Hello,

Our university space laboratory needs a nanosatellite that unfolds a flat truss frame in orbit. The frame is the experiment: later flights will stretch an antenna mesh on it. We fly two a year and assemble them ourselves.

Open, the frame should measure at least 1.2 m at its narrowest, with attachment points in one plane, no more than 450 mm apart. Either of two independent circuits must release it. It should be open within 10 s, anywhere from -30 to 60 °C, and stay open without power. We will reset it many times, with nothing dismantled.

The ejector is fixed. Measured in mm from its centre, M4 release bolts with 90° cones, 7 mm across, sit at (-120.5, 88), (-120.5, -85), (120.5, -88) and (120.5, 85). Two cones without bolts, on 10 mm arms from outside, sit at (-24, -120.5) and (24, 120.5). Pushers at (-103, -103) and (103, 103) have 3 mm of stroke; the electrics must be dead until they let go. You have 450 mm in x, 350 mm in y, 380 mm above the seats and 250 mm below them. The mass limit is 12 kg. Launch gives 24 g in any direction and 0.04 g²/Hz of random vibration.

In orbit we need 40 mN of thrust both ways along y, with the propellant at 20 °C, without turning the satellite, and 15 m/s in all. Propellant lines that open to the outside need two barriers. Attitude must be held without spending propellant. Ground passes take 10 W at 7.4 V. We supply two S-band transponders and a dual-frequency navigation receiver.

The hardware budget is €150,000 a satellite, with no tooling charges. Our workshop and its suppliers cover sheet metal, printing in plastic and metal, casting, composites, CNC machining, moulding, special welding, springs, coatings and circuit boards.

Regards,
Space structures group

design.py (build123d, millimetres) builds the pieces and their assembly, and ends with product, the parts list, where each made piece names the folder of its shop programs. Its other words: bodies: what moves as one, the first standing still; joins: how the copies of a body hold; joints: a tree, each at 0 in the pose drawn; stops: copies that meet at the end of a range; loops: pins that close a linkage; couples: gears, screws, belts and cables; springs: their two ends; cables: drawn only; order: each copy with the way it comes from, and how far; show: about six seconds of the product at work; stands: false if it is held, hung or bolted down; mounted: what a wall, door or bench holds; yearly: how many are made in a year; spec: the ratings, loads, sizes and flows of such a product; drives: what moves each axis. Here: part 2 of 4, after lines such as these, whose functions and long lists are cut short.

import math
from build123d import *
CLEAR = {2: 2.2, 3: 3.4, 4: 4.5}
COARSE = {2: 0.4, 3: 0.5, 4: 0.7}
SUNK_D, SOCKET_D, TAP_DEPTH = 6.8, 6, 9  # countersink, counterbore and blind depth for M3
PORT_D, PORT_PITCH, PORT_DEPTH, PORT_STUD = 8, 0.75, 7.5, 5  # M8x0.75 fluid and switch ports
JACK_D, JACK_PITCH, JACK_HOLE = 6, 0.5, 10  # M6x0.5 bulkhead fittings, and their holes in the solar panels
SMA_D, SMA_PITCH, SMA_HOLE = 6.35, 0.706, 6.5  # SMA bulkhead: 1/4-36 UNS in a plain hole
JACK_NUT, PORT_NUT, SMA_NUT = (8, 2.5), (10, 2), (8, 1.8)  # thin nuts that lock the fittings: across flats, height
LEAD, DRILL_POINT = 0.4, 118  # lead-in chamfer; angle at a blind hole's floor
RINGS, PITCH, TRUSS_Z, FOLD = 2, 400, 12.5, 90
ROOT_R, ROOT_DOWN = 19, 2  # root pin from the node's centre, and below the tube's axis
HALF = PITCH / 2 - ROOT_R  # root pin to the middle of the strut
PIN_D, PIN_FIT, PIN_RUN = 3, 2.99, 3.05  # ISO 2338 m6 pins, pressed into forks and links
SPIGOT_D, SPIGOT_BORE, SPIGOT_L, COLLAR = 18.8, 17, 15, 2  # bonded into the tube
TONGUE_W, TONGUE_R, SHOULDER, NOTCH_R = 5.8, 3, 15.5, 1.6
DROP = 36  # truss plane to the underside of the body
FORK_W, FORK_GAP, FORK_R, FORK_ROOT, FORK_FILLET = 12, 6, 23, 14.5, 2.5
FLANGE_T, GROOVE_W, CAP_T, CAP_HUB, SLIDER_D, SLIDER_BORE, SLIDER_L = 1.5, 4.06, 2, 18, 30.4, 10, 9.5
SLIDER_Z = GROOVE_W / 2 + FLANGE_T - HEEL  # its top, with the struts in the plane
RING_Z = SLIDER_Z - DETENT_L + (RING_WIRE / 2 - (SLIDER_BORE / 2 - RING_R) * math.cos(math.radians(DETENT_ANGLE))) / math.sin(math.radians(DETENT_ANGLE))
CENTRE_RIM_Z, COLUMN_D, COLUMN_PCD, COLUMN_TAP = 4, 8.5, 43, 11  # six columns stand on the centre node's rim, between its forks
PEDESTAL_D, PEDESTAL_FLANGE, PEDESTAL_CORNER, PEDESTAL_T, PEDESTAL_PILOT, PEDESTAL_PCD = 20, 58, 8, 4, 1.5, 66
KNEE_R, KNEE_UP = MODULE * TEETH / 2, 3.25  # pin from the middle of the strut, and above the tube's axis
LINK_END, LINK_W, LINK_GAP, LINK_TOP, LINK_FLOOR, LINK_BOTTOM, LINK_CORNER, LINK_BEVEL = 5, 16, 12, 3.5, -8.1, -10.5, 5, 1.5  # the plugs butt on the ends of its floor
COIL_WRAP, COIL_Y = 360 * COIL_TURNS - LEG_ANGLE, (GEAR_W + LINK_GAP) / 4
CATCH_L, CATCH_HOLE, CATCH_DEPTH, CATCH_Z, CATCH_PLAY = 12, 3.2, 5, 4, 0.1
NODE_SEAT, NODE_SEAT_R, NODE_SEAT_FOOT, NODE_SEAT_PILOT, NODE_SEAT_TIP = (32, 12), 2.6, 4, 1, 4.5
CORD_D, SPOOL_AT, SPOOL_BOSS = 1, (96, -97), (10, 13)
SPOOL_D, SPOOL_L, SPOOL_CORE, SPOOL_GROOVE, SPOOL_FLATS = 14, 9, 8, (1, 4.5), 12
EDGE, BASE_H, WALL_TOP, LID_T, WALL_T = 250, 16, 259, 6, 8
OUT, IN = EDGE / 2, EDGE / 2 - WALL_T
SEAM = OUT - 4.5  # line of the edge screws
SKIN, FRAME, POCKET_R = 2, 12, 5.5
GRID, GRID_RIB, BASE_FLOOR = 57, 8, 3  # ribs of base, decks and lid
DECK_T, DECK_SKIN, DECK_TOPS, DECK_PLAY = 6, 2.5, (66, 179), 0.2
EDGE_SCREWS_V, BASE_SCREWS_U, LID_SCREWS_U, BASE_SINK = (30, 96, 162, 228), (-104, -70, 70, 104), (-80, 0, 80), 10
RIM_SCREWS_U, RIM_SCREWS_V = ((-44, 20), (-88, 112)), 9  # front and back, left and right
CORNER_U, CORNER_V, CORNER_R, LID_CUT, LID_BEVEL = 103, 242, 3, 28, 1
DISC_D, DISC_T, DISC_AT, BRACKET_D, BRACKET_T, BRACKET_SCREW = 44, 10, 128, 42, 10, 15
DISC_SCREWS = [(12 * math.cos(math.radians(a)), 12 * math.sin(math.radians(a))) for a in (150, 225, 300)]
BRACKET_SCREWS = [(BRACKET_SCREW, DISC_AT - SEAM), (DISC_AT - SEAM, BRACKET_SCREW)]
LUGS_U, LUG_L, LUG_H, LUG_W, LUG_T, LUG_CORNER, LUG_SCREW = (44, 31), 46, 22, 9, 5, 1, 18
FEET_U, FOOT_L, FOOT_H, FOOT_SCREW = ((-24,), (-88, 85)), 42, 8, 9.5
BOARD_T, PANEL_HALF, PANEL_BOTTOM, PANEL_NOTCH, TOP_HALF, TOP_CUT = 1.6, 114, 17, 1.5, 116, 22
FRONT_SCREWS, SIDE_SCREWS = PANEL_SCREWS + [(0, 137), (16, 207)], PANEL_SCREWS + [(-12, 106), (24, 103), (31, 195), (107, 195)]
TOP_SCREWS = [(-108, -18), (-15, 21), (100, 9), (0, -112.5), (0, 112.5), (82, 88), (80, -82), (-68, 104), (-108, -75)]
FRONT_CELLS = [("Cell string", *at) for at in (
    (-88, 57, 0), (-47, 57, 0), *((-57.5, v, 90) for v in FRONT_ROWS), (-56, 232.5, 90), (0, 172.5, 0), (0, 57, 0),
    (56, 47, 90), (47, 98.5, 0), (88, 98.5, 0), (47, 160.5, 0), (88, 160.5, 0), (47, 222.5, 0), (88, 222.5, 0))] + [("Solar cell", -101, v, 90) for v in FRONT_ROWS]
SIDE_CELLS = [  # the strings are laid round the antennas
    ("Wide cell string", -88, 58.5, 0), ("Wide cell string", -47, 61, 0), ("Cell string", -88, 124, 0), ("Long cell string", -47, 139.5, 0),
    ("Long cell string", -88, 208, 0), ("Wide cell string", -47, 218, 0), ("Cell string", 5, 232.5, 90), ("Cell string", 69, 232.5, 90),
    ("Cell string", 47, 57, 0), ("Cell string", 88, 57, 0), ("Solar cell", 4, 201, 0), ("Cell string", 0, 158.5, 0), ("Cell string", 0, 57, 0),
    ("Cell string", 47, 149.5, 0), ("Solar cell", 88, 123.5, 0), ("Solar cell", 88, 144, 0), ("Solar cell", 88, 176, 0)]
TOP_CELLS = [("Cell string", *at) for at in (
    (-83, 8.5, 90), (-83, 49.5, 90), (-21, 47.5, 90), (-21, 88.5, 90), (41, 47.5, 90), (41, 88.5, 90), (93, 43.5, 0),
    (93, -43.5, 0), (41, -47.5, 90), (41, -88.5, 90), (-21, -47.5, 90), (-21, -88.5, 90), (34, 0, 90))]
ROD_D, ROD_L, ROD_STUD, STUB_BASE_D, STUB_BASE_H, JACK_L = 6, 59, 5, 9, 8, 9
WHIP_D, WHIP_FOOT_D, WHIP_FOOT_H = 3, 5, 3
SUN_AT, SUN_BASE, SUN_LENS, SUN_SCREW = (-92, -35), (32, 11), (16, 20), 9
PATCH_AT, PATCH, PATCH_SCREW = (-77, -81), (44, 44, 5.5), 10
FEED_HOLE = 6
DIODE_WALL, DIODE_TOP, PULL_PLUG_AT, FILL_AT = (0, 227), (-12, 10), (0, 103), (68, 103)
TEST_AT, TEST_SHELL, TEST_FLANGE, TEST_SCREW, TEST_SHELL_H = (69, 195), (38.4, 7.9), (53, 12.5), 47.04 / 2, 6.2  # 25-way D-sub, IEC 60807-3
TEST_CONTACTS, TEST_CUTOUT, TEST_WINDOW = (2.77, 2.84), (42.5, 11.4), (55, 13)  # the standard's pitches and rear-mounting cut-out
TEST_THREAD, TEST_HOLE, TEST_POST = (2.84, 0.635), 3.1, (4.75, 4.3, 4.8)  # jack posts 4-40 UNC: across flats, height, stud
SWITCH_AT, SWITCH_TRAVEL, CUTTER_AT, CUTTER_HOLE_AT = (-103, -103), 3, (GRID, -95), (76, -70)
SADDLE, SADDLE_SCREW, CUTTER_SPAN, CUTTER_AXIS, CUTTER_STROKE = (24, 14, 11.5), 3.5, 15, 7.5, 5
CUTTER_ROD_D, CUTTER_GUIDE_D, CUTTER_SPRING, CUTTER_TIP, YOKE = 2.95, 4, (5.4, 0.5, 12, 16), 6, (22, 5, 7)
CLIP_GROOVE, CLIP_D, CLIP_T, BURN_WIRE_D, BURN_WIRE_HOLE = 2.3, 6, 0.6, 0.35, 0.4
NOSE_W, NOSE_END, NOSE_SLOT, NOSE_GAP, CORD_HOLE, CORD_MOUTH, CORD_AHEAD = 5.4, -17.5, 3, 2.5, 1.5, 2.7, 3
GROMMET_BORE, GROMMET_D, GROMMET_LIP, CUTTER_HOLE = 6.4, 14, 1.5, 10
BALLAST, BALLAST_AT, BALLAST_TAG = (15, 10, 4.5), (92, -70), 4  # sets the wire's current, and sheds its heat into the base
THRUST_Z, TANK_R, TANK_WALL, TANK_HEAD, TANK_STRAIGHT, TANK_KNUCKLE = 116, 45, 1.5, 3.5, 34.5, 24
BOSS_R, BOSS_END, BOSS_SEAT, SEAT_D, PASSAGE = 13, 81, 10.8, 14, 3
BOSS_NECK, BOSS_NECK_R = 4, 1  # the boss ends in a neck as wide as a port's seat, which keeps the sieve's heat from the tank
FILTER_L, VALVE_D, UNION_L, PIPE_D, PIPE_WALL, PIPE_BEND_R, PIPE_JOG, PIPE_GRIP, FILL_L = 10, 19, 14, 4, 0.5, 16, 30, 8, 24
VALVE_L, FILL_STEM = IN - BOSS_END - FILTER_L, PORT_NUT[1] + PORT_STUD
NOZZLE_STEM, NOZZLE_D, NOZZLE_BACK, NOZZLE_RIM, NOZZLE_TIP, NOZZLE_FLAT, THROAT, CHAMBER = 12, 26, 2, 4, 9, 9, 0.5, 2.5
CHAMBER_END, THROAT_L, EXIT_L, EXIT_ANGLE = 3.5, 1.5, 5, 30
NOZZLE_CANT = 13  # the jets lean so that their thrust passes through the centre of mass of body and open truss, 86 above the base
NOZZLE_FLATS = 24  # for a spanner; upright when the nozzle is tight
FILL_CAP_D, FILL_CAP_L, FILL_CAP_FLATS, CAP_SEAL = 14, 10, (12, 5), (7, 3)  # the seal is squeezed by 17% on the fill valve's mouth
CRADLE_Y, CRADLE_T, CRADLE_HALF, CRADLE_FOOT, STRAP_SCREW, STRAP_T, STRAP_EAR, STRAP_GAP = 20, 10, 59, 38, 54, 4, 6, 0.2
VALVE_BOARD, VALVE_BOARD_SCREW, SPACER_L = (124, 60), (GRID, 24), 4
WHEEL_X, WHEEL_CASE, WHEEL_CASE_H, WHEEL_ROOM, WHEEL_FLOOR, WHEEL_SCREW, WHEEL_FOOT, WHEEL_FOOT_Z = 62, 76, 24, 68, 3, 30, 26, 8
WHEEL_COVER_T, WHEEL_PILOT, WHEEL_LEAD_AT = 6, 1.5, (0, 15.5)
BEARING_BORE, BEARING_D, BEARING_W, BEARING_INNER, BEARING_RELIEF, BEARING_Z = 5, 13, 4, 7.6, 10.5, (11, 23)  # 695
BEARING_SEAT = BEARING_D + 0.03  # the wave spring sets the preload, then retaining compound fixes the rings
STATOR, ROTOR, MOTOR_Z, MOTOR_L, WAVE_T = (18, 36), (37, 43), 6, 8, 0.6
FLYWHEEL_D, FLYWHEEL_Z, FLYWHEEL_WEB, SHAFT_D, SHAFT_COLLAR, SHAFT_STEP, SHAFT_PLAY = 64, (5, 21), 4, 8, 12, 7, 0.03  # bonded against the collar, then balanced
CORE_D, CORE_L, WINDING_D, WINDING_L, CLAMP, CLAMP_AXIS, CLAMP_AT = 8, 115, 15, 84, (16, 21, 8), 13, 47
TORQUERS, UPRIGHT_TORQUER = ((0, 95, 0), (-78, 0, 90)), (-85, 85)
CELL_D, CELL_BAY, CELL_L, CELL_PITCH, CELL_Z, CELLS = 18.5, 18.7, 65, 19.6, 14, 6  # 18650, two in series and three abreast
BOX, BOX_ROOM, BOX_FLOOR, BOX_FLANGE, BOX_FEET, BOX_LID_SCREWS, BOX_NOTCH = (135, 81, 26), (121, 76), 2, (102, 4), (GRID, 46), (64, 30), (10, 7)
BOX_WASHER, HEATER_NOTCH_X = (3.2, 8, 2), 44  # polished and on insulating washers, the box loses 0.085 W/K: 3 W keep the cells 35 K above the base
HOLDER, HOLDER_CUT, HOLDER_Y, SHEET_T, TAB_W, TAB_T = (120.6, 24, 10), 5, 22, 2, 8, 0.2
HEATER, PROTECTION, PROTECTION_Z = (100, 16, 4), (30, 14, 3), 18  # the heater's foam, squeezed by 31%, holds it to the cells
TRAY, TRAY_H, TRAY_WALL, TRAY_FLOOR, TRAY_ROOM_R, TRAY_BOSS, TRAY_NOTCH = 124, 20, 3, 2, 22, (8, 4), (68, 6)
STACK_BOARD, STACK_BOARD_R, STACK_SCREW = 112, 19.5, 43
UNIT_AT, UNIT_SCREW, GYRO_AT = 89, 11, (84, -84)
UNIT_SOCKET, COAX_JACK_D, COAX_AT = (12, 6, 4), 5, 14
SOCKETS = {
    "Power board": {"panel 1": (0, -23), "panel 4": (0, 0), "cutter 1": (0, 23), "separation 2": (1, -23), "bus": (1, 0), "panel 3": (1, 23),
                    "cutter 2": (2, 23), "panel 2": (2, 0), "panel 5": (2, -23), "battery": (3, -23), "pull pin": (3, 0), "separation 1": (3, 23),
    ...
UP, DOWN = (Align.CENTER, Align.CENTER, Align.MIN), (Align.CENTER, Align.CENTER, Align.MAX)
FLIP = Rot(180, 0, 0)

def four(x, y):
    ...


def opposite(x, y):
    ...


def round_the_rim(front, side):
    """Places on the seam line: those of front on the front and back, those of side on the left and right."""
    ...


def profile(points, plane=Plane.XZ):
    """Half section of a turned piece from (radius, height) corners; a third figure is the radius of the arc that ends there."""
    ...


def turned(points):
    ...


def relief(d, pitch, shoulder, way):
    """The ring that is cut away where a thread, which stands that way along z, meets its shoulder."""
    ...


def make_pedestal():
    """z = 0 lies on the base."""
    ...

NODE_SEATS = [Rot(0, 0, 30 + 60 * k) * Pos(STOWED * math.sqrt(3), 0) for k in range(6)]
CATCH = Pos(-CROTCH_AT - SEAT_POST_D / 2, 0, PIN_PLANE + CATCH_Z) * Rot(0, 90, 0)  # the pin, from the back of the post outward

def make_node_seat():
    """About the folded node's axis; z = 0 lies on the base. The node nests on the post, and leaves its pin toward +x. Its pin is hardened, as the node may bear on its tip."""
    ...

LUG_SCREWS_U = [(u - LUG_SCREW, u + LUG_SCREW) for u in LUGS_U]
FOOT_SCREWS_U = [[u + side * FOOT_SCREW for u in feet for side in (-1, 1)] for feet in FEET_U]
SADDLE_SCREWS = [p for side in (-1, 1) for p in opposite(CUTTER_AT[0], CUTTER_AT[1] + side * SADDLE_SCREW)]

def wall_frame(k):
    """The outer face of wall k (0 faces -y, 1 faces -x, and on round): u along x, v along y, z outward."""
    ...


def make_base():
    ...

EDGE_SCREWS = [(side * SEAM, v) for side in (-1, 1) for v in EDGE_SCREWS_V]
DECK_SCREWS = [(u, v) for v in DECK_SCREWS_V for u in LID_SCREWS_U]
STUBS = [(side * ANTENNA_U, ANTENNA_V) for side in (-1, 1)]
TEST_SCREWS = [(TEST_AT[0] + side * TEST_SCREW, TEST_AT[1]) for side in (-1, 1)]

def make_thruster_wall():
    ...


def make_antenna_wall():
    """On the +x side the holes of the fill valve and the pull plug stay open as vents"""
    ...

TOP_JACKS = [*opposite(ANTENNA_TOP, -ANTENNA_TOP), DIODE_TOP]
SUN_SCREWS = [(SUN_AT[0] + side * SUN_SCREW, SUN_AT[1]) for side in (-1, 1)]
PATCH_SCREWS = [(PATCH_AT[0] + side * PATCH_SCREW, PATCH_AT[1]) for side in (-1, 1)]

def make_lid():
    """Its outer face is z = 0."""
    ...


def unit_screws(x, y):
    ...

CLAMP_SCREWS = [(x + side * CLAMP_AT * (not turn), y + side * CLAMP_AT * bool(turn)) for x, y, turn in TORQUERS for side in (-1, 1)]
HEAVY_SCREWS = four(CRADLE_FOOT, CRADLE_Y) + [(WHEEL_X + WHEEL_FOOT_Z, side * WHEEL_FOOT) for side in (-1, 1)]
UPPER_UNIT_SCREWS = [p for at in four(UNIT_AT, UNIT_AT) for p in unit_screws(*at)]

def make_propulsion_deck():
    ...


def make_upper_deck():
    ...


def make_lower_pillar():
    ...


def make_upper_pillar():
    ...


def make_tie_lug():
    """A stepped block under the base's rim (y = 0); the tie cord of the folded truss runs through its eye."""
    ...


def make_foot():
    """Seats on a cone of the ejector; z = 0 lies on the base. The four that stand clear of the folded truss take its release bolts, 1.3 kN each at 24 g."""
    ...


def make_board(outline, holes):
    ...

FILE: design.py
STUB_FOOT = [(3 / 2 - LEAD, -ROD_STUD), (3 / 2, LEAD - ROD_STUD), (3 / 2, 0), (ROD_D / 2, 0)]
STUB_TIP = [(ROD_D / 2, ROD_L - 1), (ROD_D / 2 - 1, ROD_L)]


def make_stub_antenna():
    with BuildPart() as rod:
        revolve(profile([(0, -ROD_STUD), *STUB_FOOT, *STUB_TIP, (0, ROD_L)]), Axis.Z)
        add(relief(3, COARSE[3], 0, -1), mode=Mode.SUBTRACT)
    return rod.part


WHIP_FOOT = [*STUB_FOOT[:-1], (WHIP_FOOT_D / 2, 0)]
WHIP_TIP = [(WHIP_D / 2, ROD_L - LEAD), (WHIP_D / 2 - LEAD, ROD_L)]


def make_whip_antenna():
    with BuildPart() as whip:
        revolve(profile([(0, -ROD_STUD), *WHIP_FOOT, (WHIP_FOOT_D / 2, WHIP_FOOT_H), (WHIP_D / 2, WHIP_FOOT_H), *WHIP_TIP, (0, ROD_L)]), Axis.Z)
        add(relief(3, COARSE[3], 0, -1), mode=Mode.SUBTRACT)
    return whip.part


def make_antenna_base():
    """SMA bulkhead jack with a PTFE cone, tapped M3 for the rod."""
    return turned([(0, -JACK_L), (SMA_D / 2, -JACK_L), (SMA_D / 2, 0), (STUB_BASE_D / 2, 0), (STUB_BASE_D / 2, 4), (ROD_D / 2, STUB_BASE_H), (3 / 2, STUB_BASE_H), (3 / 2, 1), (0, 1)])


def make_sun_diode():
    return turned([(0, -JACK_L), (JACK_D / 2, -JACK_L), (JACK_D / 2, 0), (STUB_BASE_D / 2, 0), (STUB_BASE_D / 2, 3.5), (2.5, 3.5), (2, 2.5), (0, 2.5)])


def make_pull_socket():
    return turned([(0, -JACK_L - 6), (JACK_D / 2, -JACK_L - 6), (JACK_D / 2, 0), (STUB_BASE_D / 2, 0), (STUB_BASE_D / 2, 5), (1.3, 5), (1.3, -JACK_L), (0, -JACK_L)])


def make_corner_antenna():
    with BuildPart() as disc:
        Cylinder(DISC_D / 2, DISC_T, align=DOWN)
        chamfer(disc.edges().sort_by(Axis.Z)[-1], 0.5)
        with Locations(*DISC_SCREWS):
            CounterBoreHole(CLEAR[3] / 2, SOCKET_D / 2, DISC_T - 6)
        Hole(2, 2)
    return disc.part


def make_patch_antenna():
    with BuildPart() as patch:
        Box(*PATCH, align=UP)
        Cylinder(FEED_HOLE / 2 - 1, JACK_L, align=DOWN)
        with Locations(FLIP), GridLocations(2 * PATCH_SCREW, 0, 2, 1):
            Cylinder(3 / 2, PATCH[2] - 0.5, align=DOWN, mode=Mode.SUBTRACT)
    return patch.part


def make_sun_sensor_body():
    d, h = SUN_BASE
    with BuildPart() as body:
        revolve(profile([(0, -JACK_L), (FEED_HOLE / 2 - 1, -JACK_L), (FEED_HOLE / 2 - 1, 0), (d / 2, 0), (d / 2, h - 4), (SUN_LENS[0] / 2 + 2, h), (0, h)]), Axis.Z)
        with Locations(FLIP), GridLocations(2 * SUN_SCREW, 0, 2, 1):
            Cylinder(3 / 2, 6, align=DOWN, mode=Mode.SUBTRACT)
    return body.part


def make_sun_sensor_lens():
    d, h = SUN_LENS
    return turned([(0, 0), (d / 2, 0), (d / 2, h), (d / 2 - 2, h), (0, h - 2)])


def make_test_connector():
    """In the wall's frame, with its flange behind the skin."""
    face, (pitch, rows) = TEST_SHELL_H - SKIN, TEST_CONTACTS
    with BuildPart() as connector:
        with BuildSketch(Plane.XY.offset(-WALL_T)) as shell:
            Trapezoid(TEST_SHELL[0] + 1, TEST_SHELL[1], 80, rotation=180)
            fillet(shell.vertices(), FORK_FILLET)
        extrude(amount=WALL_T + face)
        with Locations((0, 0, -SKIN)):
            Box(*TEST_FLANGE, 3, align=DOWN)
        for count, side in ((13, 1), (12, -1)):
            with Locations((0, side * rows / 2, face)), GridLocations(pitch, 0, count, 1):
                Hole(0.55, face)
        with GridLocations(2 * TEST_SCREW, 0, 2, 1):
            Hole(TEST_THREAD[0] / 2)
    return connector.part


def make_jack_post():
    across, height, stud = TEST_POST
    with BuildPart() as post:
        with BuildSketch():
            RegularPolygon(across / 2, 6, major_radius=False)
        extrude(amount=height)
        Cylinder(TEST_THREAD[0] / 2, stud, align=DOWN)
        with Locations((0, 0, height)):
            Hole(TEST_THREAD[0] / 2, height - 0.8)
    return post.part


def make_separation_switch():
    """Screwed into the base's floor (z = 0), with its plunger out; the ejector's pusher presses it in until the feet seat."""
    tip = -BASE_FLOOR - FOOT_H - SWITCH_TRAVEL
    return turned([(0, tip), (2, tip), (2, -PORT_STUD), (PORT_D / 2, -PORT_STUD), (PORT_D / 2, 0), (6, 0), (6, 16), (0, 16)])


def make_nut(d, across, height):
    with BuildPart() as nut:
        with BuildSketch():
            RegularPolygon(across / 2, 6, major_radius=False)
            Circle(d / 2, mode=Mode.SUBTRACT)
        extrude(amount=height)
    return nut.part


def make_grommet():
    bore, groove, lip, top = GROMMET_BORE / 2, CUTTER_HOLE / 2, GROMMET_D / 2, BASE_FLOOR + GROMMET_LIP
    return turned([(bore, -GROMMET_LIP), (groove, -GROMMET_LIP), (lip, 0), (groove, 0), (groove, BASE_FLOOR), (lip, BASE_FLOOR), (lip, top), (bore, top)])


# ---------------------------------------------------------------- Burn-wire cutter: about the saddle, with the rods along y

SPRING_END = SADDLE[1] / 2 + CUTTER_SPRING[2]
CLIP_Y = (-SADDLE[1] / 2 - CLIP_T, SPRING_END + YOKE[1] + 0.05)
CUTTER_ROD_ENDS = (-SADDLE[1] / 2 - CUTTER_TIP, CLIP_Y[1] + 3)
CUTTER_GUIDE = (SADDLE[1] / 2 + CUTTER_STROKE, SPRING_END)
BURN_WIRE_Y = CUTTER_ROD_ENDS[0] + 2
CORD_Y = BURN_WIRE_Y - CORD_AHEAD


def make_cutter_saddle():
    """The tie cord comes from its spool through the gap behind the nose, and crosses the slot in which the cocked wire bears on it with 8 N."""
    with BuildPart() as saddle:
        with BuildSketch() as outline:
            Rectangle(*SADDLE[:2])
            Rectangle(NOSE_W, -NOSE_END, align=(Align.CENTER, Align.MAX))
            fillet([v for v in outline.vertices() if abs(v.X) < NOSE_W], NOTCH_R)
        extrude(amount=SADDLE[2])
        with Locations((0, BURN_WIRE_Y + NOSE_SLOT / 2, CUTTER_AXIS)):
            Box(SADDLE[0], -NOSE_END, NOSE_SLOT, align=(Align.CENTER, Align.MAX, Align.CENTER), mode=Mode.SUBTRACT)
        with Locations((0, -SADDLE[1] / 2)):
            Box(SADDLE[0], -NOSE_END, NOSE_GAP, align=(Align.CENTER, Align.MAX, Align.MIN), mode=Mode.SUBTRACT)
        with Locations(Pos(0, CORD_Y, NOSE_GAP) * FLIP, Pos(0, CORD_Y, SADDLE[2])):
            CounterSinkHole(CORD_HOLE / 2, CORD_MOUTH / 2, counter_sink_angle=90)
        with GridLocations(0, 2 * SADDLE_SCREW, 1, 2):
            Hole(CLEAR[3] / 2)
        with Locations(*[Pos(side * CUTTER_SPAN / 2, 0, CUTTER_AXIS) * Rot(90, 0, 0) for side in (-1, 1)]):
            Hole(PIN_RUN / 2)
    return saddle.part


def make_cutter_yoke():
    with BuildPart() as yoke:
        with BuildSketch():
            SlotOverall(YOKE[0], YOKE[2])
            with GridLocations(CUTTER_SPAN, 0, 2, 1):
                Circle(PIN_RUN / 2, mode=Mode.SUBTRACT)
        extrude(amount=YOKE[1])
    return yoke.part


def make_cutter_rod():
    """Along z. It carries the burn wire and its current; the thick part guides the spring and ends the stroke."""
    with BuildPart() as rod:
        with Locations((0, 0, CUTTER_ROD_ENDS[0])):
            Cylinder(CUTTER_ROD_D / 2, CUTTER_ROD_ENDS[1] - CUTTER_ROD_ENDS[0], align=UP)
        chamfer(rod.edges().filter_by(GeomType.CIRCLE), LEAD)
        with Locations((0, 0, CUTTER_GUIDE[0])):
            Cylinder(CUTTER_GUIDE_D / 2, CUTTER_GUIDE[1] - CUTTER_GUIDE[0], align=UP)
        with BuildSketch(Plane.XY.offset(CLIP_Y[0] - 0.05), Plane.XY.offset(CLIP_Y[1])):
            Circle(CUTTER_GUIDE_D)
            Circle(CLIP_GROOVE / 2, mode=Mode.SUBTRACT)
        extrude(amount=CLIP_T + 0.05, mode=Mode.SUBTRACT)
        with Locations(Pos(0, 0, BURN_WIRE_Y) * Rot(0, 90, 0)):
            Hole(BURN_WIRE_HOLE / 2)
    return rod.part


def make_ring(bore, outside, length):
    with BuildPart() as ring:
        Cylinder(outside / 2, length, align=UP)
        Hole(bore / 2)
    return ring.part


def make_cutter_spring():
    outside, wire, fitted, free = CUTTER_SPRING
    return make_ring(outside - 2 * wire, outside, fitted)


def make_e_clip():
    with BuildPart() as clip:
        with BuildSketch():
            Circle(CLIP_D / 2)
            Circle(CLIP_GROOVE / 2, mode=Mode.SUBTRACT)
            Rectangle(0.9 * CLIP_GROOVE, CLIP_D, align=(Align.CENTER, Align.MIN), mode=Mode.SUBTRACT)
        extrude(amount=CLIP_T)
    return clip.part


def make_burn_wire():
    with BuildPart() as wire:
        Cylinder(BURN_WIRE_D / 2, CUTTER_SPAN + CUTTER_GUIDE_D)
    return wire.part


# ---------------------------------------------------------------- Propulsion

TANK_END, BOSS_SHOULDER = TANK_STRAIGHT + TANK_KNUCKLE, BOSS_END - BOSS_NECK
TANK_OUTSIDE = [(SEAT_D / 2 - LEAD, BOSS_END), (SEAT_D / 2, BOSS_END - LEAD), (SEAT_D / 2, BOSS_SHOULDER + BOSS_NECK_R), (SEAT_D / 2 + BOSS_NECK_R, BOSS_SHOULDER, -BOSS_NECK_R),
                (BOSS_R - LEAD, BOSS_SHOULDER), (BOSS_R, BOSS_SHOULDER - LEAD), (BOSS_R, TANK_END + 2), (BOSS_R + 2, TANK_END, -2), (TANK_R - TANK_KNUCKLE, TANK_END), (TANK_R, TANK_STRAIGHT, TANK_KNUCKLE), (TANK_R, 0)]
TANK_FLOOR = TANK_END - TANK_HEAD
TANK_INSIDE = [(TANK_R - TANK_WALL, 0), (TANK_R - TANK_WALL, TANK_FLOOR - TANK_KNUCKLE + TANK_WALL), (TANK_R - TANK_KNUCKLE, TANK_FLOOR, TANK_WALL - TANK_KNUCKLE)]
RADIAL_PORTS = [Pos(side * BOSS_SEAT, 0, FILL_AT[0]) * Rot(0, 90 * side, 0) for side in (1, -1)]


def make_tank_half():
    """From the weld seam along +z to a boss with an axial port and two radial ones."""
    with BuildPart() as half:
        revolve(profile([(0, BOSS_END), *TANK_OUTSIDE, *TANK_INSIDE, (0, TANK_FLOOR)]), Axis.Z)
        Hole(PASSAGE / 2)
        with Locations((0, 0, BOSS_END)):
            Hole(PORT_D / 2, PORT_DEPTH)
        with Locations(*RADIAL_PORTS):
            Cylinder(SEAT_D / 2, BOSS_R, align=UP, mode=Mode.SUBTRACT)
            Hole(PORT_D / 2, PORT_DEPTH)
            Hole(PASSAGE / 2, BOSS_SEAT)
    return half.part


def make_tank_cradle():
    """About the tank's axis, y up."""
    depth = THRUST_Z - DECK_TOPS[0]
    with BuildPart() as cradle:
        with BuildSketch() as outline:
            with Locations((0, -STRAP_GAP)):
                Rectangle(2 * CRADLE_HALF, depth - STRAP_GAP, align=(Align.CENTER, Align.MAX))
            chamfer(outline.vertices().group_by(Axis.Y)[0], FRAME)
            Circle(TANK_R, mode=Mode.SUBTRACT)
        extrude(amount=CRADLE_T / 2, both=True)
        with Locations(*[at for side in (-1, 1) for at in (Pos(side * CRADLE_FOOT, -depth) * Rot(90, 0, 0), Pos(side * STRAP_SCREW, -STRAP_GAP) * Rot(-90, 0, 0))]):
            Hole(4 / 2, TAP_DEPTH + 2)
    return cradle.part


def make_tank_strap():
    with BuildPart() as strap:
        with BuildSketch() as outline:
            Circle(TANK_R + STRAP_T)
            Rectangle(2 * CRADLE_HALF, 2 * STRAP_EAR)
            fillet([v for v in outline.vertices() if abs(v.X) < CRADLE_HALF and math.isclose(v.Y, STRAP_EAR)], NOTCH_R)
            Circle(TANK_R, mode=Mode.SUBTRACT)
            Rectangle(EDGE, EDGE, align=(Align.CENTER, Align.MAX), mode=Mode.SUBTRACT)
        extrude(amount=CRADLE_T / 2, both=True)
        with Locations(*[Pos(side * STRAP_SCREW, STRAP_EAR) * Rot(-90, 0, 0) for side in (-1, 1)]):
            Hole(CLEAR[4] / 2)
    return strap.part


def make_inline(d, length, socket_d, socket_depth, passage=PASSAGE):
    """A bought fluid part: a stud below its sealing face (z = 0), and a socket in its far end."""
    with BuildPart() as part:
        Cylinder(d / 2, length, align=UP)
        chamfer(part.edges().sort_by(Axis.Z)[-1], 1)
        Cylinder(PORT_D / 2, PORT_STUD, align=DOWN)
        with Locations((0, 0, length)):
            Hole(socket_d / 2, socket_depth)
        if passage:
            Hole(passage / 2)
    return part.part


def make_fill_valve():
    """In the wall's frame: its stem passes the skin, where a nut holds it, and the pipe enters its back."""
    return turned([(0, PIPE_GRIP - FILL_L), (PIPE_D / 2, PIPE_GRIP - FILL_L), (PIPE_D / 2, -FILL_L), (FILL_CAP_D / 2, -FILL_L), (FILL_CAP_D / 2, -SKIN), (PORT_D / 2, -SKIN), (PORT_D / 2, FILL_STEM), (0, FILL_STEM)])


FILL_CAP_OUTSIDE = [(FILL_CAP_D / 2 - 1.5, FILL_CAP_L), (FILL_CAP_D / 2, FILL_CAP_L - 1.5), (FILL_CAP_D / 2, 0)]


def make_fill_cap():
    with BuildPart() as cap:
        revolve(profile([(0, FILL_CAP_L), *FILL_CAP_OUTSIDE, (PORT_D / 2, 0), (PORT_D / 2, PORT_DEPTH), (0, PORT_DEPTH)]), Axis.Z)
        with Locations((0, 0, FILL_CAP_L)), GridLocations(0, FILL_CAP_FLATS[0] + FILL_CAP_D, 1, 2):
            Box(FILL_CAP_D, FILL_CAP_D, FILL_CAP_FLATS[1], align=DOWN, mode=Mode.SUBTRACT)
    return cap.part


def make_cap_seal():
    with BuildPart() as seal:
        Cylinder(CAP_SEAL[0] / 2, CAP_SEAL[1], align=DOWN)
    return seal.part


PIPE_START = BOSS_SEAT + UNION_L - PIPE_GRIP
PIPE_RUN, PIPE_FALL = OUT - FILL_L + PIPE_GRIP - PIPE_START, THRUST_Z - FILL_AT[1]
PIPE_SLANT = PIPE_FALL / math.tan(math.radians(PIPE_JOG))


def make_fill_pipe():
    with BuildPart() as pipe:
        with BuildLine() as path:
            FilletPolyline((0, 0), ((PIPE_RUN - PIPE_SLANT) / 2, 0), ((PIPE_RUN + PIPE_SLANT) / 2, -PIPE_FALL), (PIPE_RUN, -PIPE_FALL), radius=PIPE_BEND_R)
        with BuildSketch(Plane.YZ):
            Circle(PIPE_D / 2)
            Circle(PIPE_D / 2 - PIPE_WALL, mode=Mode.SUBTRACT)
        sweep(path=path.line)
    return pipe.part


NOZZLE_DOME = [(NOZZLE_FLAT / 2, NOZZLE_TIP), (NOZZLE_D / 2, NOZZLE_RIM, NOZZLE_D / 2 + 2), (NOZZLE_D / 2, NOZZLE_BACK)]
NOZZLE_SHANK = [(PORT_D / 2 - LEAD, -WALL_T - PORT_STUD), (PORT_D / 2, LEAD - WALL_T - PORT_STUD), (PORT_D / 2, -WALL_T), (NOZZLE_STEM / 2, -WALL_T), (NOZZLE_STEM / 2, NOZZLE_BACK), (NOZZLE_D / 2, NOZZLE_BACK)]
JET = Pos(0, 0, CHAMBER_END + 0.6) * Rot(-NOZZLE_CANT, 0, 0)  # from the throat's entry outward


def make_nozzle():
    """In the wall's frame. It screws into the valve, whose 0.22 orifice meters the vapour: about 55 mN at 20 C. Its shoulder is faced at a trial fit, so that the jet leans upward."""
    back, flare = NOZZLE_SHANK[0][1], EXIT_L * math.tan(math.radians(EXIT_ANGLE))
    with BuildPart() as nozzle:
        revolve(profile([*NOZZLE_DOME, *NOZZLE_SHANK[-2::-1], (CHAMBER / 2, back), (CHAMBER / 2, CHAMBER_END), (0, CHAMBER_END + 0.75), (0, NOZZLE_TIP)]), Axis.Z)
        add(relief(PORT_D, PORT_PITCH, -WALL_T, -1), mode=Mode.SUBTRACT)
        with Locations(JET):
            add(turned([(0, -LEAD), (THROAT / 2, -LEAD), (THROAT / 2, THROAT_L), (THROAT / 2 + flare, THROAT_L + EXIT_L), (0, THROAT_L + EXIT_L)]), mode=Mode.SUBTRACT)
        with GridLocations(NOZZLE_FLATS + NOZZLE_D, 0, 2, 1):
            Box(NOZZLE_D, NOZZLE_D, NOZZLE_TIP, align=UP, mode=Mode.SUBTRACT)
    return nozzle.part


def rounded_plate(length, width, radius):
    with BuildSketch() as plate:
        RectangleRounded(length, width, radius)
    return plate.sketch


def make_propulsion_board():
    return make_board(rounded_plate(*VALVE_BOARD, CORNER_R), [(four(*VALVE_BOARD_SCREW), 3.2)])


# ---------------------------------------------------------------- Momentum wheel: along z from the back of its housing

def make_wheel_housing():
    boss_top = BEARING_Z[0] + BEARING_W
    with BuildPart() as housing:
        extrude(rounded_plate(WHEEL_CASE, WHEEL_CASE, POCKET_R), WHEEL_CASE_H)
        with Locations((0, 0, WHEEL_CASE_H)):
            Hole(WHEEL_ROOM / 2, WHEEL_CASE_H - WHEEL_FLOOR)
            with Locations(*four(WHEEL_SCREW, WHEEL_SCREW)):
                Hole(3 / 2, TAP_DEPTH)
        Cylinder(STATOR[0] / 2 + 2, MOTOR_Z, align=UP)
        Cylinder(STATOR[0] / 2 - 0.02, boss_top, align=UP)
        with Locations((0, 0, boss_top)):
            CounterBoreHole(BEARING_RELIEF / 2, BEARING_SEAT / 2, BEARING_W, BEARING_W + 2)
        with Locations(WHEEL_LEAD_AT):
            Hole(FEED_HOLE / 2)
        with Locations(*[Pos(side * WHEEL_FOOT, -WHEEL_CASE / 2, WHEEL_FOOT_Z) * Rot(90, 0, 0) for side in (-1, 1)]):
            Hole(4 / 2, TAP_DEPTH + 1)
    return housing.part


def make_wheel_cover():
    """z = 0 lies on the housing; the pilot lines up the two bearings."""
    seat = BEARING_Z[1] + BEARING_W + WAVE_T - WHEEL_CASE_H
    with BuildPart() as cover:
        extrude(rounded_plate(WHEEL_CASE, WHEEL_CASE, POCKET_R), WHEEL_COVER_T)
        Cylinder(WHEEL_ROOM / 2 - 0.06, WHEEL_PILOT, align=DOWN)
        chamfer(cover.faces().sort_by(Axis.Z)[0].edges(), LEAD)
        with Locations(Pos(0, 0, -WHEEL_PILOT) * FLIP):
            CounterBoreHole(BEARING_RELIEF / 2, BEARING_SEAT / 2, seat + WHEEL_PILOT, seat + WHEEL_PILOT + 0.8)
        with Locations(*four(WHEEL_SCREW, WHEEL_SCREW)):
            Hole(CLEAR[3] / 2)
    return cover.part


WEB_Z = FLYWHEEL_Z[1] - FLYWHEEL_WEB
FLYWHEEL_INSIDE = [(ROTOR[1] / 2 + 0.03, FLYWHEEL_Z[0]), (ROTOR[1] / 2 + 0.03, MOTOR_Z + MOTOR_L), (ROTOR[1] / 2 - 1.5, MOTOR_Z + MOTOR_L), (ROTOR[1] / 2 - 1.5, WEB_Z)]


def make_flywheel():
    return turned([*FLYWHEEL_INSIDE, (SHAFT_D / 2, WEB_Z), (SHAFT_D / 2, FLYWHEEL_Z[1]), (FLYWHEEL_D / 2, FLYWHEEL_Z[1]), (FLYWHEEL_D / 2, FLYWHEEL_Z[0])])


JOURNAL, SHAFT_SEAT, SHAFT_END = BEARING_BORE / 2 + 0.004, (SHAFT_D - SHAFT_PLAY) / 2, BEARING_Z[1] + BEARING_W
SHAFT_LONG_END = [(JOURNAL - LEAD, SHAFT_END), (JOURNAL, SHAFT_END - LEAD), (JOURNAL, BEARING_Z[1]), (SHAFT_STEP / 2, BEARING_Z[1]), (SHAFT_STEP / 2, FLYWHEEL_Z[1] + 1), (SHAFT_SEAT, FLYWHEEL_Z[1]), (SHAFT_SEAT, WEB_Z), (SHAFT_COLLAR / 2, WEB_Z)]
SHAFT_SHORT_END = [(JOURNAL - LEAD, BEARING_Z[0]), (JOURNAL, BEARING_Z[0] + LEAD), (JOURNAL, BEARING_Z[0] + BEARING_W), (SHAFT_STEP / 2, BEARING_Z[0] + BEARING_W), (SHAFT_STEP / 2, WEB_Z - 1.2), (SHAFT_COLLAR / 2, WEB_Z - 1.2)]


def make_wheel_shaft():
    return turned([(0, SHAFT_END), *SHAFT_LONG_END, *SHAFT_SHORT_END[::-1], (0, BEARING_Z[0])])


# ---------------------------------------------------------------- Torquers, battery, electronics

def make_pin(d, length):
    with BuildPart() as pin:
        Cylinder(d / 2, length)
        chamfer(pin.edges().filter_by(GeomType.CIRCLE), d / 10)
    return pin.part


def make_torquer_core():
    return make_pin(CORE_D, CORE_L)


def make_torquer_clamp():
    """About its bore, y up."""
    with BuildPart() as clamp:
        with BuildSketch() as outline:
            with Locations((0, -CLAMP_AXIS)):
                Rectangle(*CLAMP[:2], align=(Align.CENTER, Align.MIN))
            fillet(outline.vertices().group_by(Axis.Y)[-1], POCKET_R)
            Circle(CORE_D / 2 + 0.05, mode=Mode.SUBTRACT)
        extrude(amount=CLAMP[2] / 2, both=True)
        with Locations(Pos(0, -CLAMP_AXIS) * Rot(90, 0, 0)):
            Hole(3 / 2, TAP_DEPTH - 1.5)
    return clamp.part


def make_battery_box():
    with BuildPart() as box:
        extrude(rounded_plate(BOX[0], BOX_FLANGE[0], CORNER_R), BOX_FLANGE[1])
        Box(*BOX, align=UP)
        with BuildSketch(Plane.XY.offset(BOX_FLOOR)):
            RectangleRounded(*BOX_ROOM, POCKET_R - 1)
        extrude(amount=BOX[2], mode=Mode.SUBTRACT)
        with Locations((0, -BOX[1] / 2, BOX[2]), (HEATER_NOTCH_X, -BOX[1] / 2, BOX[2])):
            Box(BOX_NOTCH[0], BOX[1] / 2, BOX_NOTCH[1], align=DOWN, mode=Mode.SUBTRACT)
        with Locations(*four(*BOX_FEET)):
            Hole(CLEAR[3] / 2)
        with Locations(*[(x, y, BOX[2]) for x, y in four(*BOX_LID_SCREWS)]):
            Hole(3 / 2, TAP_DEPTH)
    return box.part


def make_sheet_lid(length, width, screws, hole):
    with BuildPart() as lid:
        extrude(rounded_plate(length, width, CORNER_R), SHEET_T)
        with Locations(*screws):
            Hole(hole / 2)
    return lid.part


def make_battery_lid():
    return make_sheet_lid(*BOX[:2], four(*BOX_LID_SCREWS), CLEAR[3])


def make_cell_holder():
    with BuildPart() as holder:
        Box(*HOLDER)
        chamfer(holder.edges().filter_by(Axis.Z), HOLDER_CUT)  # ways for the heater's and the balancing leads
        with GridLocations(CELL_PITCH, 0, CELLS, 1):
            Hole(CELL_BAY / 2)
    return holder.part


def make_battery_cell():
    r, shoulder = CELL_D / 2, CELL_L - 1.2
    return turned([(0, 0), (r - 0.4, 0), (r, 0.5), (r, shoulder - 0.5), (r - 0.4, shoulder), (3.3, shoulder), (3.3, CELL_L), (0, CELL_L)])


def make_tray():
    room = TRAY - 2 * TRAY_WALL
    with BuildPart() as tray:
        extrude(rounded_plate(TRAY, TRAY, CORNER_R), TRAY_H)
        with BuildSketch(Plane.XY.offset(TRAY_FLOOR)):
            RectangleRounded(room, room, TRAY_ROOM_R)
        extrude(amount=TRAY_H, mode=Mode.SUBTRACT)
        with BuildSketch(Plane.XY.offset(TRAY_NOTCH[1])):
            Rectangle(TRAY, TRAY_NOTCH[0])
            Rectangle(TRAY_NOTCH[0], TRAY)
        extrude(amount=TRAY_H, mode=Mode.SUBTRACT)
        with Locations(*four(STACK_SCREW, STACK_SCREW)):
            Cylinder(TRAY_BOSS[0] / 2, TRAY_FLOOR + TRAY_BOSS[1], align=UP)
            Hole(3 / 2)
        with Locations(*four(GRID, GRID)):
            Hole(CLEAR[4] / 2)
    return tray.part


def make_tray_lid():
    return make_sheet_lid(TRAY, TRAY, four(GRID, GRID), CLEAR[4])


def make_stack_board():
    """The outline that the power, computer and attitude boards share."""
    return make_board(rounded_plate(STACK_BOARD, STACK_BOARD, STACK_BOARD_R), [(four(STACK_SCREW, STACK_SCREW), 3.2)])

def make_unit(size, jacks=0):
    """A bought unit in its shielding case, tapped from below, with its sockets on top."""
    with BuildPart() as unit:
        extrude(rounded_plate(*size[:2], CORNER_R), size[2])
        chamfer(unit.faces().sort_by(Axis.Z)[-1].edges(), 0.8)
        with Locations((0, 0, size[2])):
            Box(*UNIT_SOCKET, align=UP)
            for at in four(COAX_AT, COAX_AT)[:jacks]:
                with Locations(at):
                    Cylinder(COAX_JACK_D / 2, UNIT_SOCKET[2], align=UP)
        with Locations(*[Pos(p) * FLIP for p in unit_screws(0, 0)]):
            Hole(3 / 2, TAP_DEPTH - 1)
    return unit.part


def make_screw(standard, d, length):
    """The origin lies in the face that bears on the work, or in the top of a countersunk head."""
    shank = [(0, -length), (0.38 * d, -length), (d / 2, 0.12 * d - length)]
    head = {2: 3.8, 3: 5.5, 4: 7}[d] / 2
    crown = {"ISO4762": [(d / 2, 0), (head, 0), (head, 0.9 * d), (head - 0.1 * d, d), (0, d)],
             "ISO7380": [(d / 2, 0), (0.95 * d, 0), (0.95 * d, 0.1 * d), (0.4 * d, 0.55 * d, -1.2 * d), (0, 0.55 * d)],
             "ISO7045": [(d / 2, 0), (d, 0), (d, 0.35 * d), (0.6 * d, 0.8 * d), (0, 0.8 * d)],
             "ISO10642": [(d / 2, -0.62 * d), (1.12 * d, 0), (0, 0)]}[standard]
    with BuildPart() as screw:
        revolve(profile(shank + crown), Axis.Z)
        with BuildSketch(Plane.XY.offset(crown[-1][1])):
            if standard == "ISO7045":
                Rectangle(d, d / 4)
                Rectangle(d / 4, d)
            else:
                RegularPolygon((0.4 if standard == "ISO4762" else 0.33) * d, 6, major_radius=False)
        extrude(amount=-0.4 * d, mode=Mode.SUBTRACT)
    return screw.part


# ---------------------------------------------------------------- Where each copy stands

PLACES = {}


def put(name, places):
    """Notes the places of further copies of a piece, and returns their names."""
    known = PLACES.setdefault(name, [])
    first = len(known) + 1
    known.extend(places if isinstance(places, list) else [places])
    return [f"{name}-{n}" for n in range(first, len(known) + 1)]


def copies(name, shape):
    return [place * shape for place in PLACES[name]]


def place_of(copy):
    name, _, number = copy.rpartition("-")
    return PLACES[name][int(number) - 1]


def point(frame, *at):
    return [round(c, 10) for c in (frame * Pos(*at)).position]


def heading(frame, *way):
    return [round(c, 12) for c in (frame * Pos(*way)).position - frame.position]


def at_each(frame, spots, z=0, turn=Location()):
    return [frame * Pos(x, y, z) * turn for x, y in spots]


# Truss: nodes on a triangular lattice, from the centre outward. A strut is (near node, far node, direction).
STEPS = [(1, 0), (0, 1), (-1, 1), (-1, 0), (0, -1), (1, -1)]
LATTICE = sorted(((i, j) for i in range(-RINGS, RINGS + 1) for j in range(-RINGS, RINGS + 1) if abs(i + j) <= RINGS), key=lambda n: max(map(abs, (*n, sum(n)))))
NEIGHBOURS = [{k: LATTICE.index((i + di, j + dj)) for k, (di, dj) in enumerate(STEPS) if (i + di, j + dj) in LATTICE} for i, j in LATTICE]
STRUTS = [(a, b, k) for a, around in enumerate(NEIGHBOURS) for k, b in around.items() if b > a]
CENTRES = [Pos(PITCH * (i + j / 2), PITCH * j * math.sqrt(3) / 2, TRUSS_Z - ROOT_DOWN) for i, j in LATTICE]
INNER, EDGE_NODES = ([n for n, around in enumerate(NEIGHBOURS) if len(around) == ways] for ways in (6, 4))
ENDS = [end for a, b, k in STRUTS for end in ((a, k), (b, k + 3))]  # node and direction of each half strut
ROOTS = [CENTRES[node] * Rot(0, 0, 60 * way) * Pos(ROOT_R, 0) for node, way in ENDS]
PIVOTS = [root * Pos(HALF - KNEE_R, 0, ROOT_DOWN + KNEE_UP) for root in ROOTS]
NODE_KINDS = {6: "Six-way node", 4: "Four-way node", 3: "Three-way node"}
ACROSS = Rot(90, 0, 0)

nodes = put("Centre node", CENTRES[0])
for centre, around in zip(CENTRES[1:], NEIGHBOURS[1:]):
    nodes += put(NODE_KINDS[len(around)], centre * Rot(0, 0, 60 * next((k for k in around if (k - 1) % 6 not in around), 0)))
sliders = put("Slider", [CENTRES[n] * Pos(0, 0, SLIDER_Z) * FLIP for n in INNER])
caps = put("Slider cap", [CENTRES[n] * Pos(0, 0, SLIDER_Z - FLANGE_T) * FLIP for n in INNER])
rim_sliders = put("Rim slider", [place_of(nodes[n]) * Pos(0, 0, SLIDER_Z) for n in EDGE_NODES])
rings = put("Slider ring", [CENTRES[n] * Pos(0, 0, RING_Z) for n in INNER])
fittings = [put("Root fitting" if node in INNER + EDGE_NODES else "Corner fitting", root * Pos(0, 0, ROOT_DOWN))[0] for (node, way), root in zip(ENDS, ROOTS)]
tubes = put("Strut tube", [root * Pos(SHOULDER + COLLAR, 0, ROOT_DOWN) for root in ROOTS])
plugs = [put("Mating plug" if h % 2 else "Hinge plug", pivot * Pos(0, 0, -KNEE_UP))[0] for h, pivot in enumerate(PIVOTS)]
links = put("Hinge link", [pivot * Pos(KNEE_R, 0) * ACROSS for pivot in PIVOTS[::2]])
root_pins = put("Root pin", [root * Pos(0, FORK_W / 2) * ACROSS for root in ROOTS])
hinge_pins = put("Hinge pin", [pivot * Pos(0, LINK_W / 2) * ACROSS for pivot in PIVOTS])
coils = put("Torsion spring", [pivot * Pos(0, COIL_Y) for pivot in PIVOTS])

# Structure
BODY = Pos(0, 0, TRUSS_Z + DROP)
WALLS = [BODY * wall_frame(k) for k in range(4)]
TOP = BODY * Pos(0, 0, WALL_TOP + LID_T)
LOWER, UPPER = (BODY * Pos(0, 0, z) for z in DECK_TOPS)
BOTH = [BODY, BODY * Rot(0, 0, 180)]  # the body repeats after half a turn
CORNERS = [turn * Pos(-DISC_AT, -DISC_AT, CORNER_V + BRACKET_T) for turn in BOTH]

base, lid = put("Base", BODY), put("Lid", TOP)
thruster_walls, antenna_walls = put("Thruster wall", WALLS[::2]), put("Antenna wall", WALLS[1::2])
lower_deck, upper_deck = put("Propulsion deck", LOWER), put("Upper deck", UPPER)
base_screws = put("Frame screw", at_each(BODY, round_the_rim(BASE_SCREWS_U, BASE_SCREWS_U), BASE_SINK, FLIP))
wall_screws = put("Wall screw", [at for wall in WALLS[::2] for at in at_each(wall, EDGE_SCREWS + DECK_SCREWS, -0.04)])
lid_screws = put("Lid screw", at_each(TOP, round_the_rim(LID_SCREWS_U, LID_SCREWS_U)))
rim_screws = put("Button screw", [wall * Pos(u, RIM_SCREWS_V) for k, wall in enumerate(WALLS) for u in RIM_SCREWS_U[k % 2]])
pedestal = put("Pedestal", BODY)
pedestal_screws = put("Mounting screw, thread lock", [BODY * Rot(0, 0, 90 * k) * Pos(PEDESTAL_PCD / 2, 0, -PEDESTAL_T) * FLIP for k in range(4)])
truss_screws = put("Truss screw", [CENTRES[0] * Rot(0, 0, 30 + 60 * k) * Pos(COLUMN_PCD / 2, 0, CENTRE_RIM_Z) * FLIP for k in range(6)])
node_seats, seat_pins = put("Node seat", [BODY * at for at in NODE_SEATS]), put("Seat pin", [BODY * at * CATCH for at in NODE_SEATS])
seat_screws = put("Frame screw", [BODY * at * Pos(0, 0, -NODE_SEAT_FOOT) * FLIP for at in NODE_SEATS])
lower_pillars, upper_pillars = put("Lower pillar", at_each(BODY, four(GRID, GRID), BASE_H)), put("Upper pillar", at_each(LOWER, four(GRID, GRID)))
lugs = put("Tie lug", [wall * Pos(LUGS_U[k % 2], 0, SEAM - OUT) * Rot(0, 180 * k, 0) for k, wall in enumerate(WALLS)])
feet = put("Foot", [wall * Pos(u, 0, SEAM - OUT) * ACROSS for k, wall in enumerate(WALLS) for u in FEET_U[k % 2]])
lug_screws = put("Bracket screw", at_each(BODY, round_the_rim(*LUG_SCREWS_U), -LUG_T, FLIP) + at_each(BODY, round_the_rim(*FOOT_SCREWS_U), -FOOT_H / 2, FLIP))

# Outside
FACES = [*WALLS, TOP]
panels = [put(name, face)[0] for name, face in zip(["Front panel", "Side panel"] * 2 + ["Top panel"], FACES)]
cells = [[put(name, face * Pos(u, v, BOARD_T) * Rot(0, 0, turn))[0] for name, u, v, turn in layout] for face, layout in zip(FACES, [FRONT_CELLS, SIDE_CELLS] * 2 + [TOP_CELLS])]
panel_screws = [put("Panel screw", at_each(face, spots, BOARD_T)) for face, spots in zip(FACES, [FRONT_SCREWS, SIDE_SCREWS] * 2 + [TOP_SCREWS])]
STUB_PLACES = at_each(WALLS[1], STUBS) + at_each(WALLS[3], STUBS) + at_each(TOP, TOP_JACKS[:2])
stub_bases = put("Antenna base", STUB_PLACES)
stubs, whips = (put(name, [at * Pos(0, 0, STUB_BASE_H) for at in places]) for name, places in (("Stub antenna", STUB_PLACES[:4]), ("Whip antenna", STUB_PLACES[4:])))
brackets, discs = put("Corner bracket", CORNERS), put("Corner antenna", [corner * Pos(0, 0, DISC_T) for corner in CORNERS])
bracket_screws = put("Frame screw", [at for corner in CORNERS for at in at_each(corner, BRACKET_SCREWS, 6 - BRACKET_T)])
disc_screws = put("Frame screw", [at for corner in CORNERS for at in at_each(corner, DISC_SCREWS, 6)])
sun_body, sun_lens = put("Sun sensor", TOP * Pos(*SUN_AT, BOARD_T)), put("Sun sensor lens", TOP * Pos(*SUN_AT, BOARD_T + SUN_BASE[1]))
patch = put("Patch antenna", TOP * Pos(*PATCH_AT, BOARD_T))
top_screws = put("Unit screw, thread lock", at_each(TOP, SUN_SCREWS + PATCH_SCREWS, -SKIN, FLIP))
sun_diodes = put("Sun diode", [WALLS[0] * Pos(DIODE_WALL), WALLS[2] * Pos(DIODE_WALL), TOP * Pos(DIODE_TOP)])
pull_socket = put("Pull-pin switch", WALLS[1] * Pos(PULL_PLUG_AT))
test_connectors = put("Test connector", [wall * Pos(TEST_AT) for wall in WALLS[1::2]])
jack_posts = [put("Jack post", at_each(wall, TEST_SCREWS)) for wall in WALLS[1::2]]
switches = put("Separation switch", [turn * Pos(*SWITCH_AT, BASE_FLOOR) for turn in BOTH])
switch_nuts = put("Port nut", at_each(BODY, opposite(*SWITCH_AT), 0, FLIP))
JACKS = [sun_diodes[:1], stub_bases[:2] + pull_socket, sun_diodes[1:2], stub_bases[2:4], stub_bases[4:] + sun_diodes[2:]]  # by face
jack_nuts = [[put("SMA nut" if jack in stub_bases else "Jack nut", place_of(jack) * Pos(0, 0, -SKIN) * FLIP)[0] for jack in jacks] for jacks in JACKS]

# Cutters, drawn fired: only the ends of the tie are left. Stowed, it runs from one spool through its saddle and the nearest lug, once round the rim's root fittings,
# in the necks between nodes and collars, slants down to the rim's hinges, goes round them, in the necks between their collars and links, and slants up to the other lug, saddle and spool:
# two and a half turns, of which each slant takes a third of a turn. The upper turn holds the nodes on their seats, the lower one keeps the struts folded. A cut at either end lets it run out.
CUTTERS = [turn * Pos(CUTTER_AT) * Rot(0, 180, 0) for turn in BOTH]
SLIDES = [cutter * Pos(0, 0, CUTTER_AXIS) * Rot(-90, 0, 0) for cutter in CUTTERS]
RODS = [slide * Pos(side * CUTTER_SPAN / 2, 0) for slide in SLIDES for side in (-1, 1)]
saddles, yokes = put("Cutter saddle", CUTTERS), put("Cutter yoke", [slide * Pos(0, 0, SPRING_END) for slide in SLIDES])
saddle_screws = put("Long screw", at_each(BODY, SADDLE_SCREWS, -SADDLE[2], FLIP))
cutter_rods, cutter_springs = put("Cutter rod", RODS), put("Cutter spring", [rod * Pos(0, 0, SADDLE[1] / 2) for rod in RODS])
clips = put("E-clip", [rod * Pos(0, 0, y) for rod in RODS for y in CLIP_Y])
burn_wires = put("Burn wire", [slide * Pos(0, 0, BURN_WIRE_Y) * Rot(0, 90, 0) for slide in SLIDES])
SPOOLS = at_each(BODY, opposite(*SPOOL_AT), 0, FLIP)
spools, spool_screws = put("Tie spool", SPOOLS), put("Spool screw", [spool * Pos(0, 0, SPOOL_L) for spool in SPOOLS])
cords = put("Tie cord", [spool * Pos(0, 0, SPOOL_GROOVE[0]) for spool in SPOOLS])
grommets = put("Grommet", at_each(BODY, opposite(*CUTTER_HOLE_AT)))
ballasts = put("Ballast resistor", [turn * Pos(*BALLAST_AT, BASE_FLOOR) for turn in BOTH])

# Propulsion
TANK_ENDS = [turn * Pos(0, 0, THRUST_Z) * Rot(90, 0, 180) for turn in BOTH]
SIDE_PORTS, RELIEF_PORTS = ([end * port for end in TANK_ENDS] for port in RADIAL_PORTS)
CRADLES = [BODY * Pos(0, side * CRADLE_Y, THRUST_Z) * ACROSS for side in (-1, 1)]
VALVE_BOARD_PLACE = LOWER * Pos(0, 0, -DECK_T - SPACER_L) * FLIP
tank = put("Tank half", TANK_ENDS)
cradles, straps = put("Tank cradle", CRADLES), put("Tank strap", CRADLES)
strap_screws = put("Strap screw", at_each(BODY, four(STRAP_SCREW, CRADLE_Y), THRUST_Z + STRAP_EAR))
filters = put("Filter", [end * Pos(0, 0, BOSS_END) for end in TANK_ENDS])
vaporisers = put("Vaporiser heater", [end * Pos(0, 0, BOSS_END + 0.5) for end in TANK_ENDS])
valves = put("Thruster valve", [end * Pos(0, 0, BOSS_END + FILTER_L) for end in TANK_ENDS])
nozzles = put("Nozzle", [wall * Pos(0, THRUST_Z) for wall in WALLS[::2]])
union, pressure_sensor = put("Pipe union", SIDE_PORTS[0]), put("Pressure sensor", SIDE_PORTS[1])
burst_discs = put("Burst disc", RELIEF_PORTS)
pipe = put("Fill pipe", BODY * Pos(-PIPE_START, -FILL_AT[0], THRUST_Z) * Rot(90, 180, 0))
fill_valve, fill_nut = put("Fill valve", WALLS[1] * Pos(FILL_AT)), put("Port nut", WALLS[1] * Pos(FILL_AT))
fill_cap, cap_seal = put("Fill cap", WALLS[1] * Pos(*FILL_AT, PORT_NUT[1])), put("Cap seal", WALLS[1] * Pos(*FILL_AT, PORT_NUT[1] + PORT_DEPTH))
heavy_screws = put("Mounting screw, thread lock", at_each(LOWER, HEAVY_SCREWS, -DECK_SKIN, FLIP))
valve_board = put("Propulsion board", VALVE_BOARD_PLACE)
spacers = put("Spacer", at_each(VALVE_BOARD_PLACE, four(*VALVE_BOARD_SCREW), -SPACER_L))
valve_board_screws = put("Bracket screw", at_each(VALVE_BOARD_PLACE, four(*VALVE_BOARD_SCREW), BOARD_T))

# Attitude units
WHEEL = LOWER * Pos(WHEEL_X, 0, WHEEL_CASE / 2) * Rot(90, 90, 0)
wheel_housing, wheel_cover = put("Wheel housing", WHEEL), put("Wheel cover", WHEEL * Pos(0, 0, WHEEL_CASE_H))
wheel_screws = put("Frame screw", at_each(WHEEL, four(WHEEL_SCREW, WHEEL_SCREW), WHEEL_CASE_H + WHEEL_COVER_T))
flywheel, wheel_shaft = put("Flywheel", WHEEL), put("Wheel shaft", WHEEL)
stator, rotor = put("Wheel stator", WHEEL * Pos(0, 0, MOTOR_Z)), put("Wheel rotor", WHEEL * Pos(0, 0, MOTOR_Z))
inner_rings, outer_rings = (put(name, [WHEEL * Pos(0, 0, z) for z in BEARING_Z]) for name in ("Bearing inner ring", "Bearing outer ring"))
wave_spring = put("Wave spring", WHEEL * Pos(0, 0, SHAFT_END))
TORQUER_AXES = [LOWER * Pos(x, y, CLAMP_AXIS) * Rot(0, 0, turn) * Rot(90, 90, 0) for x, y, turn in TORQUERS] + [LOWER * Pos(*UPRIGHT_TORQUER, CORE_L / 2 - DECK_SKIN)]
cores, windings = put("Torquer core", TORQUER_AXES), put("Torquer winding", [axis * Pos(0, 0, -WINDING_L / 2) for axis in TORQUER_AXES])
clamps = put("Torquer clamp", [axis * Pos(0, 0, side * CLAMP_AT) for axis in TORQUER_AXES[:2] for side in (-1, 1)])
gyro = put("Gyro", LOWER * Pos(GYRO_AT))
lower_screws = put("Unit screw, thread lock", at_each(LOWER, CLAMP_SCREWS + unit_screws(*GYRO_AT), -DECK_SKIN, FLIP))

# Battery
BATTERY = BODY * Pos(0, 0, BASE_H + BOX_WASHER[2])
PACK = BATTERY * Pos(0, 0, CELL_Z) * ACROSS
battery_box, battery_lid = put("Battery box", BATTERY), put("Battery lid", BATTERY * Pos(0, 0, BOX[2]))
battery_cells = put("Battery cell", [PACK * Pos((n - (CELLS - 1) / 2) * CELL_PITCH, 0) * Rot(180 * (n >= CELLS / 2), 0, 0) * Pos(0, 0, -CELL_L / 2) for n in range(CELLS)])
holders = put("Cell holder", [PACK * Pos(0, 0, side * HOLDER_Y) for side in (-1, 1)])
link_tab = put("Link tab", PACK * Pos(0, 0, -CELL_L / 2 - TAB_T))
end_tabs = put("Terminal tab", [PACK * Pos(side * CELLS / 4 * CELL_PITCH, 0, CELL_L / 2) for side in (-1, 1)])
heater = put("Battery heater", BATTERY * Pos(0, 0, BOX_FLOOR))
protection = put("Battery protection", BATTERY * Pos(0, -BOX_ROOM[1] / 2, PROTECTION_Z) * Rot(-90, 0, 0))
battery_lid_screws = put("Unit screw, thread lock", at_each(BATTERY, four(*BOX_LID_SCREWS), BOX[2] + SHEET_T))
battery_washers = put("Insulating washer", at_each(BODY, four(*BOX_FEET), BASE_H))
battery_screws = put("Frame screw", at_each(BATTERY, four(*BOX_FEET), BOX_FLANGE[1]))

# Electronics
TRAYS = [UPPER * Pos(0, 0, n * TRAY_H) for n in range(3)]
BOARDS = [tray * Pos(0, 0, TRAY_FLOOR + TRAY_BOSS[1]) for tray in TRAYS]
trays, tray_lid = put("Tray", TRAYS), put("Tray lid", UPPER * Pos(0, 0, 3 * TRAY_H))
boards = [put(name, board)[0] for name, board in zip(SOCKETS, BOARDS)]
board_screws = [put("Button screw", at_each(board, four(STACK_SCREW, STACK_SCREW), BOARD_T)) for board in BOARDS]
stack_screws = put("Stack screw", at_each(UPPER, four(GRID, GRID), 3 * TRAY_H + SHEET_T))
radios = put("Transponder", at_each(UPPER, opposite(-UNIT_AT, -UNIT_AT)))
receiver, magnetometer = put("Navigation receiver", UPPER * Pos(-UNIT_AT, UNIT_AT)), put("Magnetometer", UPPER * Pos(UNIT_AT, -UNIT_AT))
upper_screws = put("Unit screw, thread lock", at_each(UPPER, UPPER_UNIT_SCREWS, -DECK_SKIN, FLIP))

# Every screw, nut and slider cap is set with thread lock.
SCREWS = {"Panel screw": ("ISO7045", 2, 6), "Wall screw": ("ISO10642", 3, 14), "Button screw": ("ISO7380", 3, 6), "Lid screw": ("ISO7380", 3, 12),
          "Unit screw, thread lock": ("ISO4762", 3, 8), "Bracket screw": ("ISO4762", 3, 10), "Frame screw": ("ISO4762", 3, 12), "Long screw": ("ISO4762", 3, 20),
          "Mounting screw, thread lock": ("ISO4762", 4, 10), "Strap screw": ("ISO4762", 4, 14), "Spool screw": ("ISO4762", 4, 16), "Stack screw": ("ISO4762", 4, 80), "Truss screw": ("ISO4762", 4, 14)}


def make_dowel(length):
    with BuildPart() as dowel:
        with Locations((0, 0, length / 2)):
            add(make_pin(PIN_D, length))
    return dowel.part


if __name__ == "__main__":
    assembly = Compound(children=[
        *copies("Base", make_base()),  # Base
        *copies("Thruster wall", make_thruster_wall()),  # Thruster wall
        *copies("Antenna wall", make_antenna_wall()),  # Antenna wall
        *copies("Lid", make_lid()),  # Lid
        *copies("Propulsion deck", make_propulsion_deck()),  # Propulsion deck
        *copies("Upper deck", make_upper_deck()),  # Upper deck
        *copies("Lower pillar", make_lower_pillar()),  # Lower pillar
        *copies("Upper pillar", make_upper_pillar()),  # Upper pillar
        *copies("Tie lug", make_tie_lug()),  # Tie lug
        *copies("Foot", make_foot()),  # Foot
        *copies("Pedestal", make_pedestal()),  # Pedestal
        *copies("Node seat", make_node_seat()),  # Node seat
        *copies("Seat pin", make_dowel(CATCH_L)),  # Seat pin
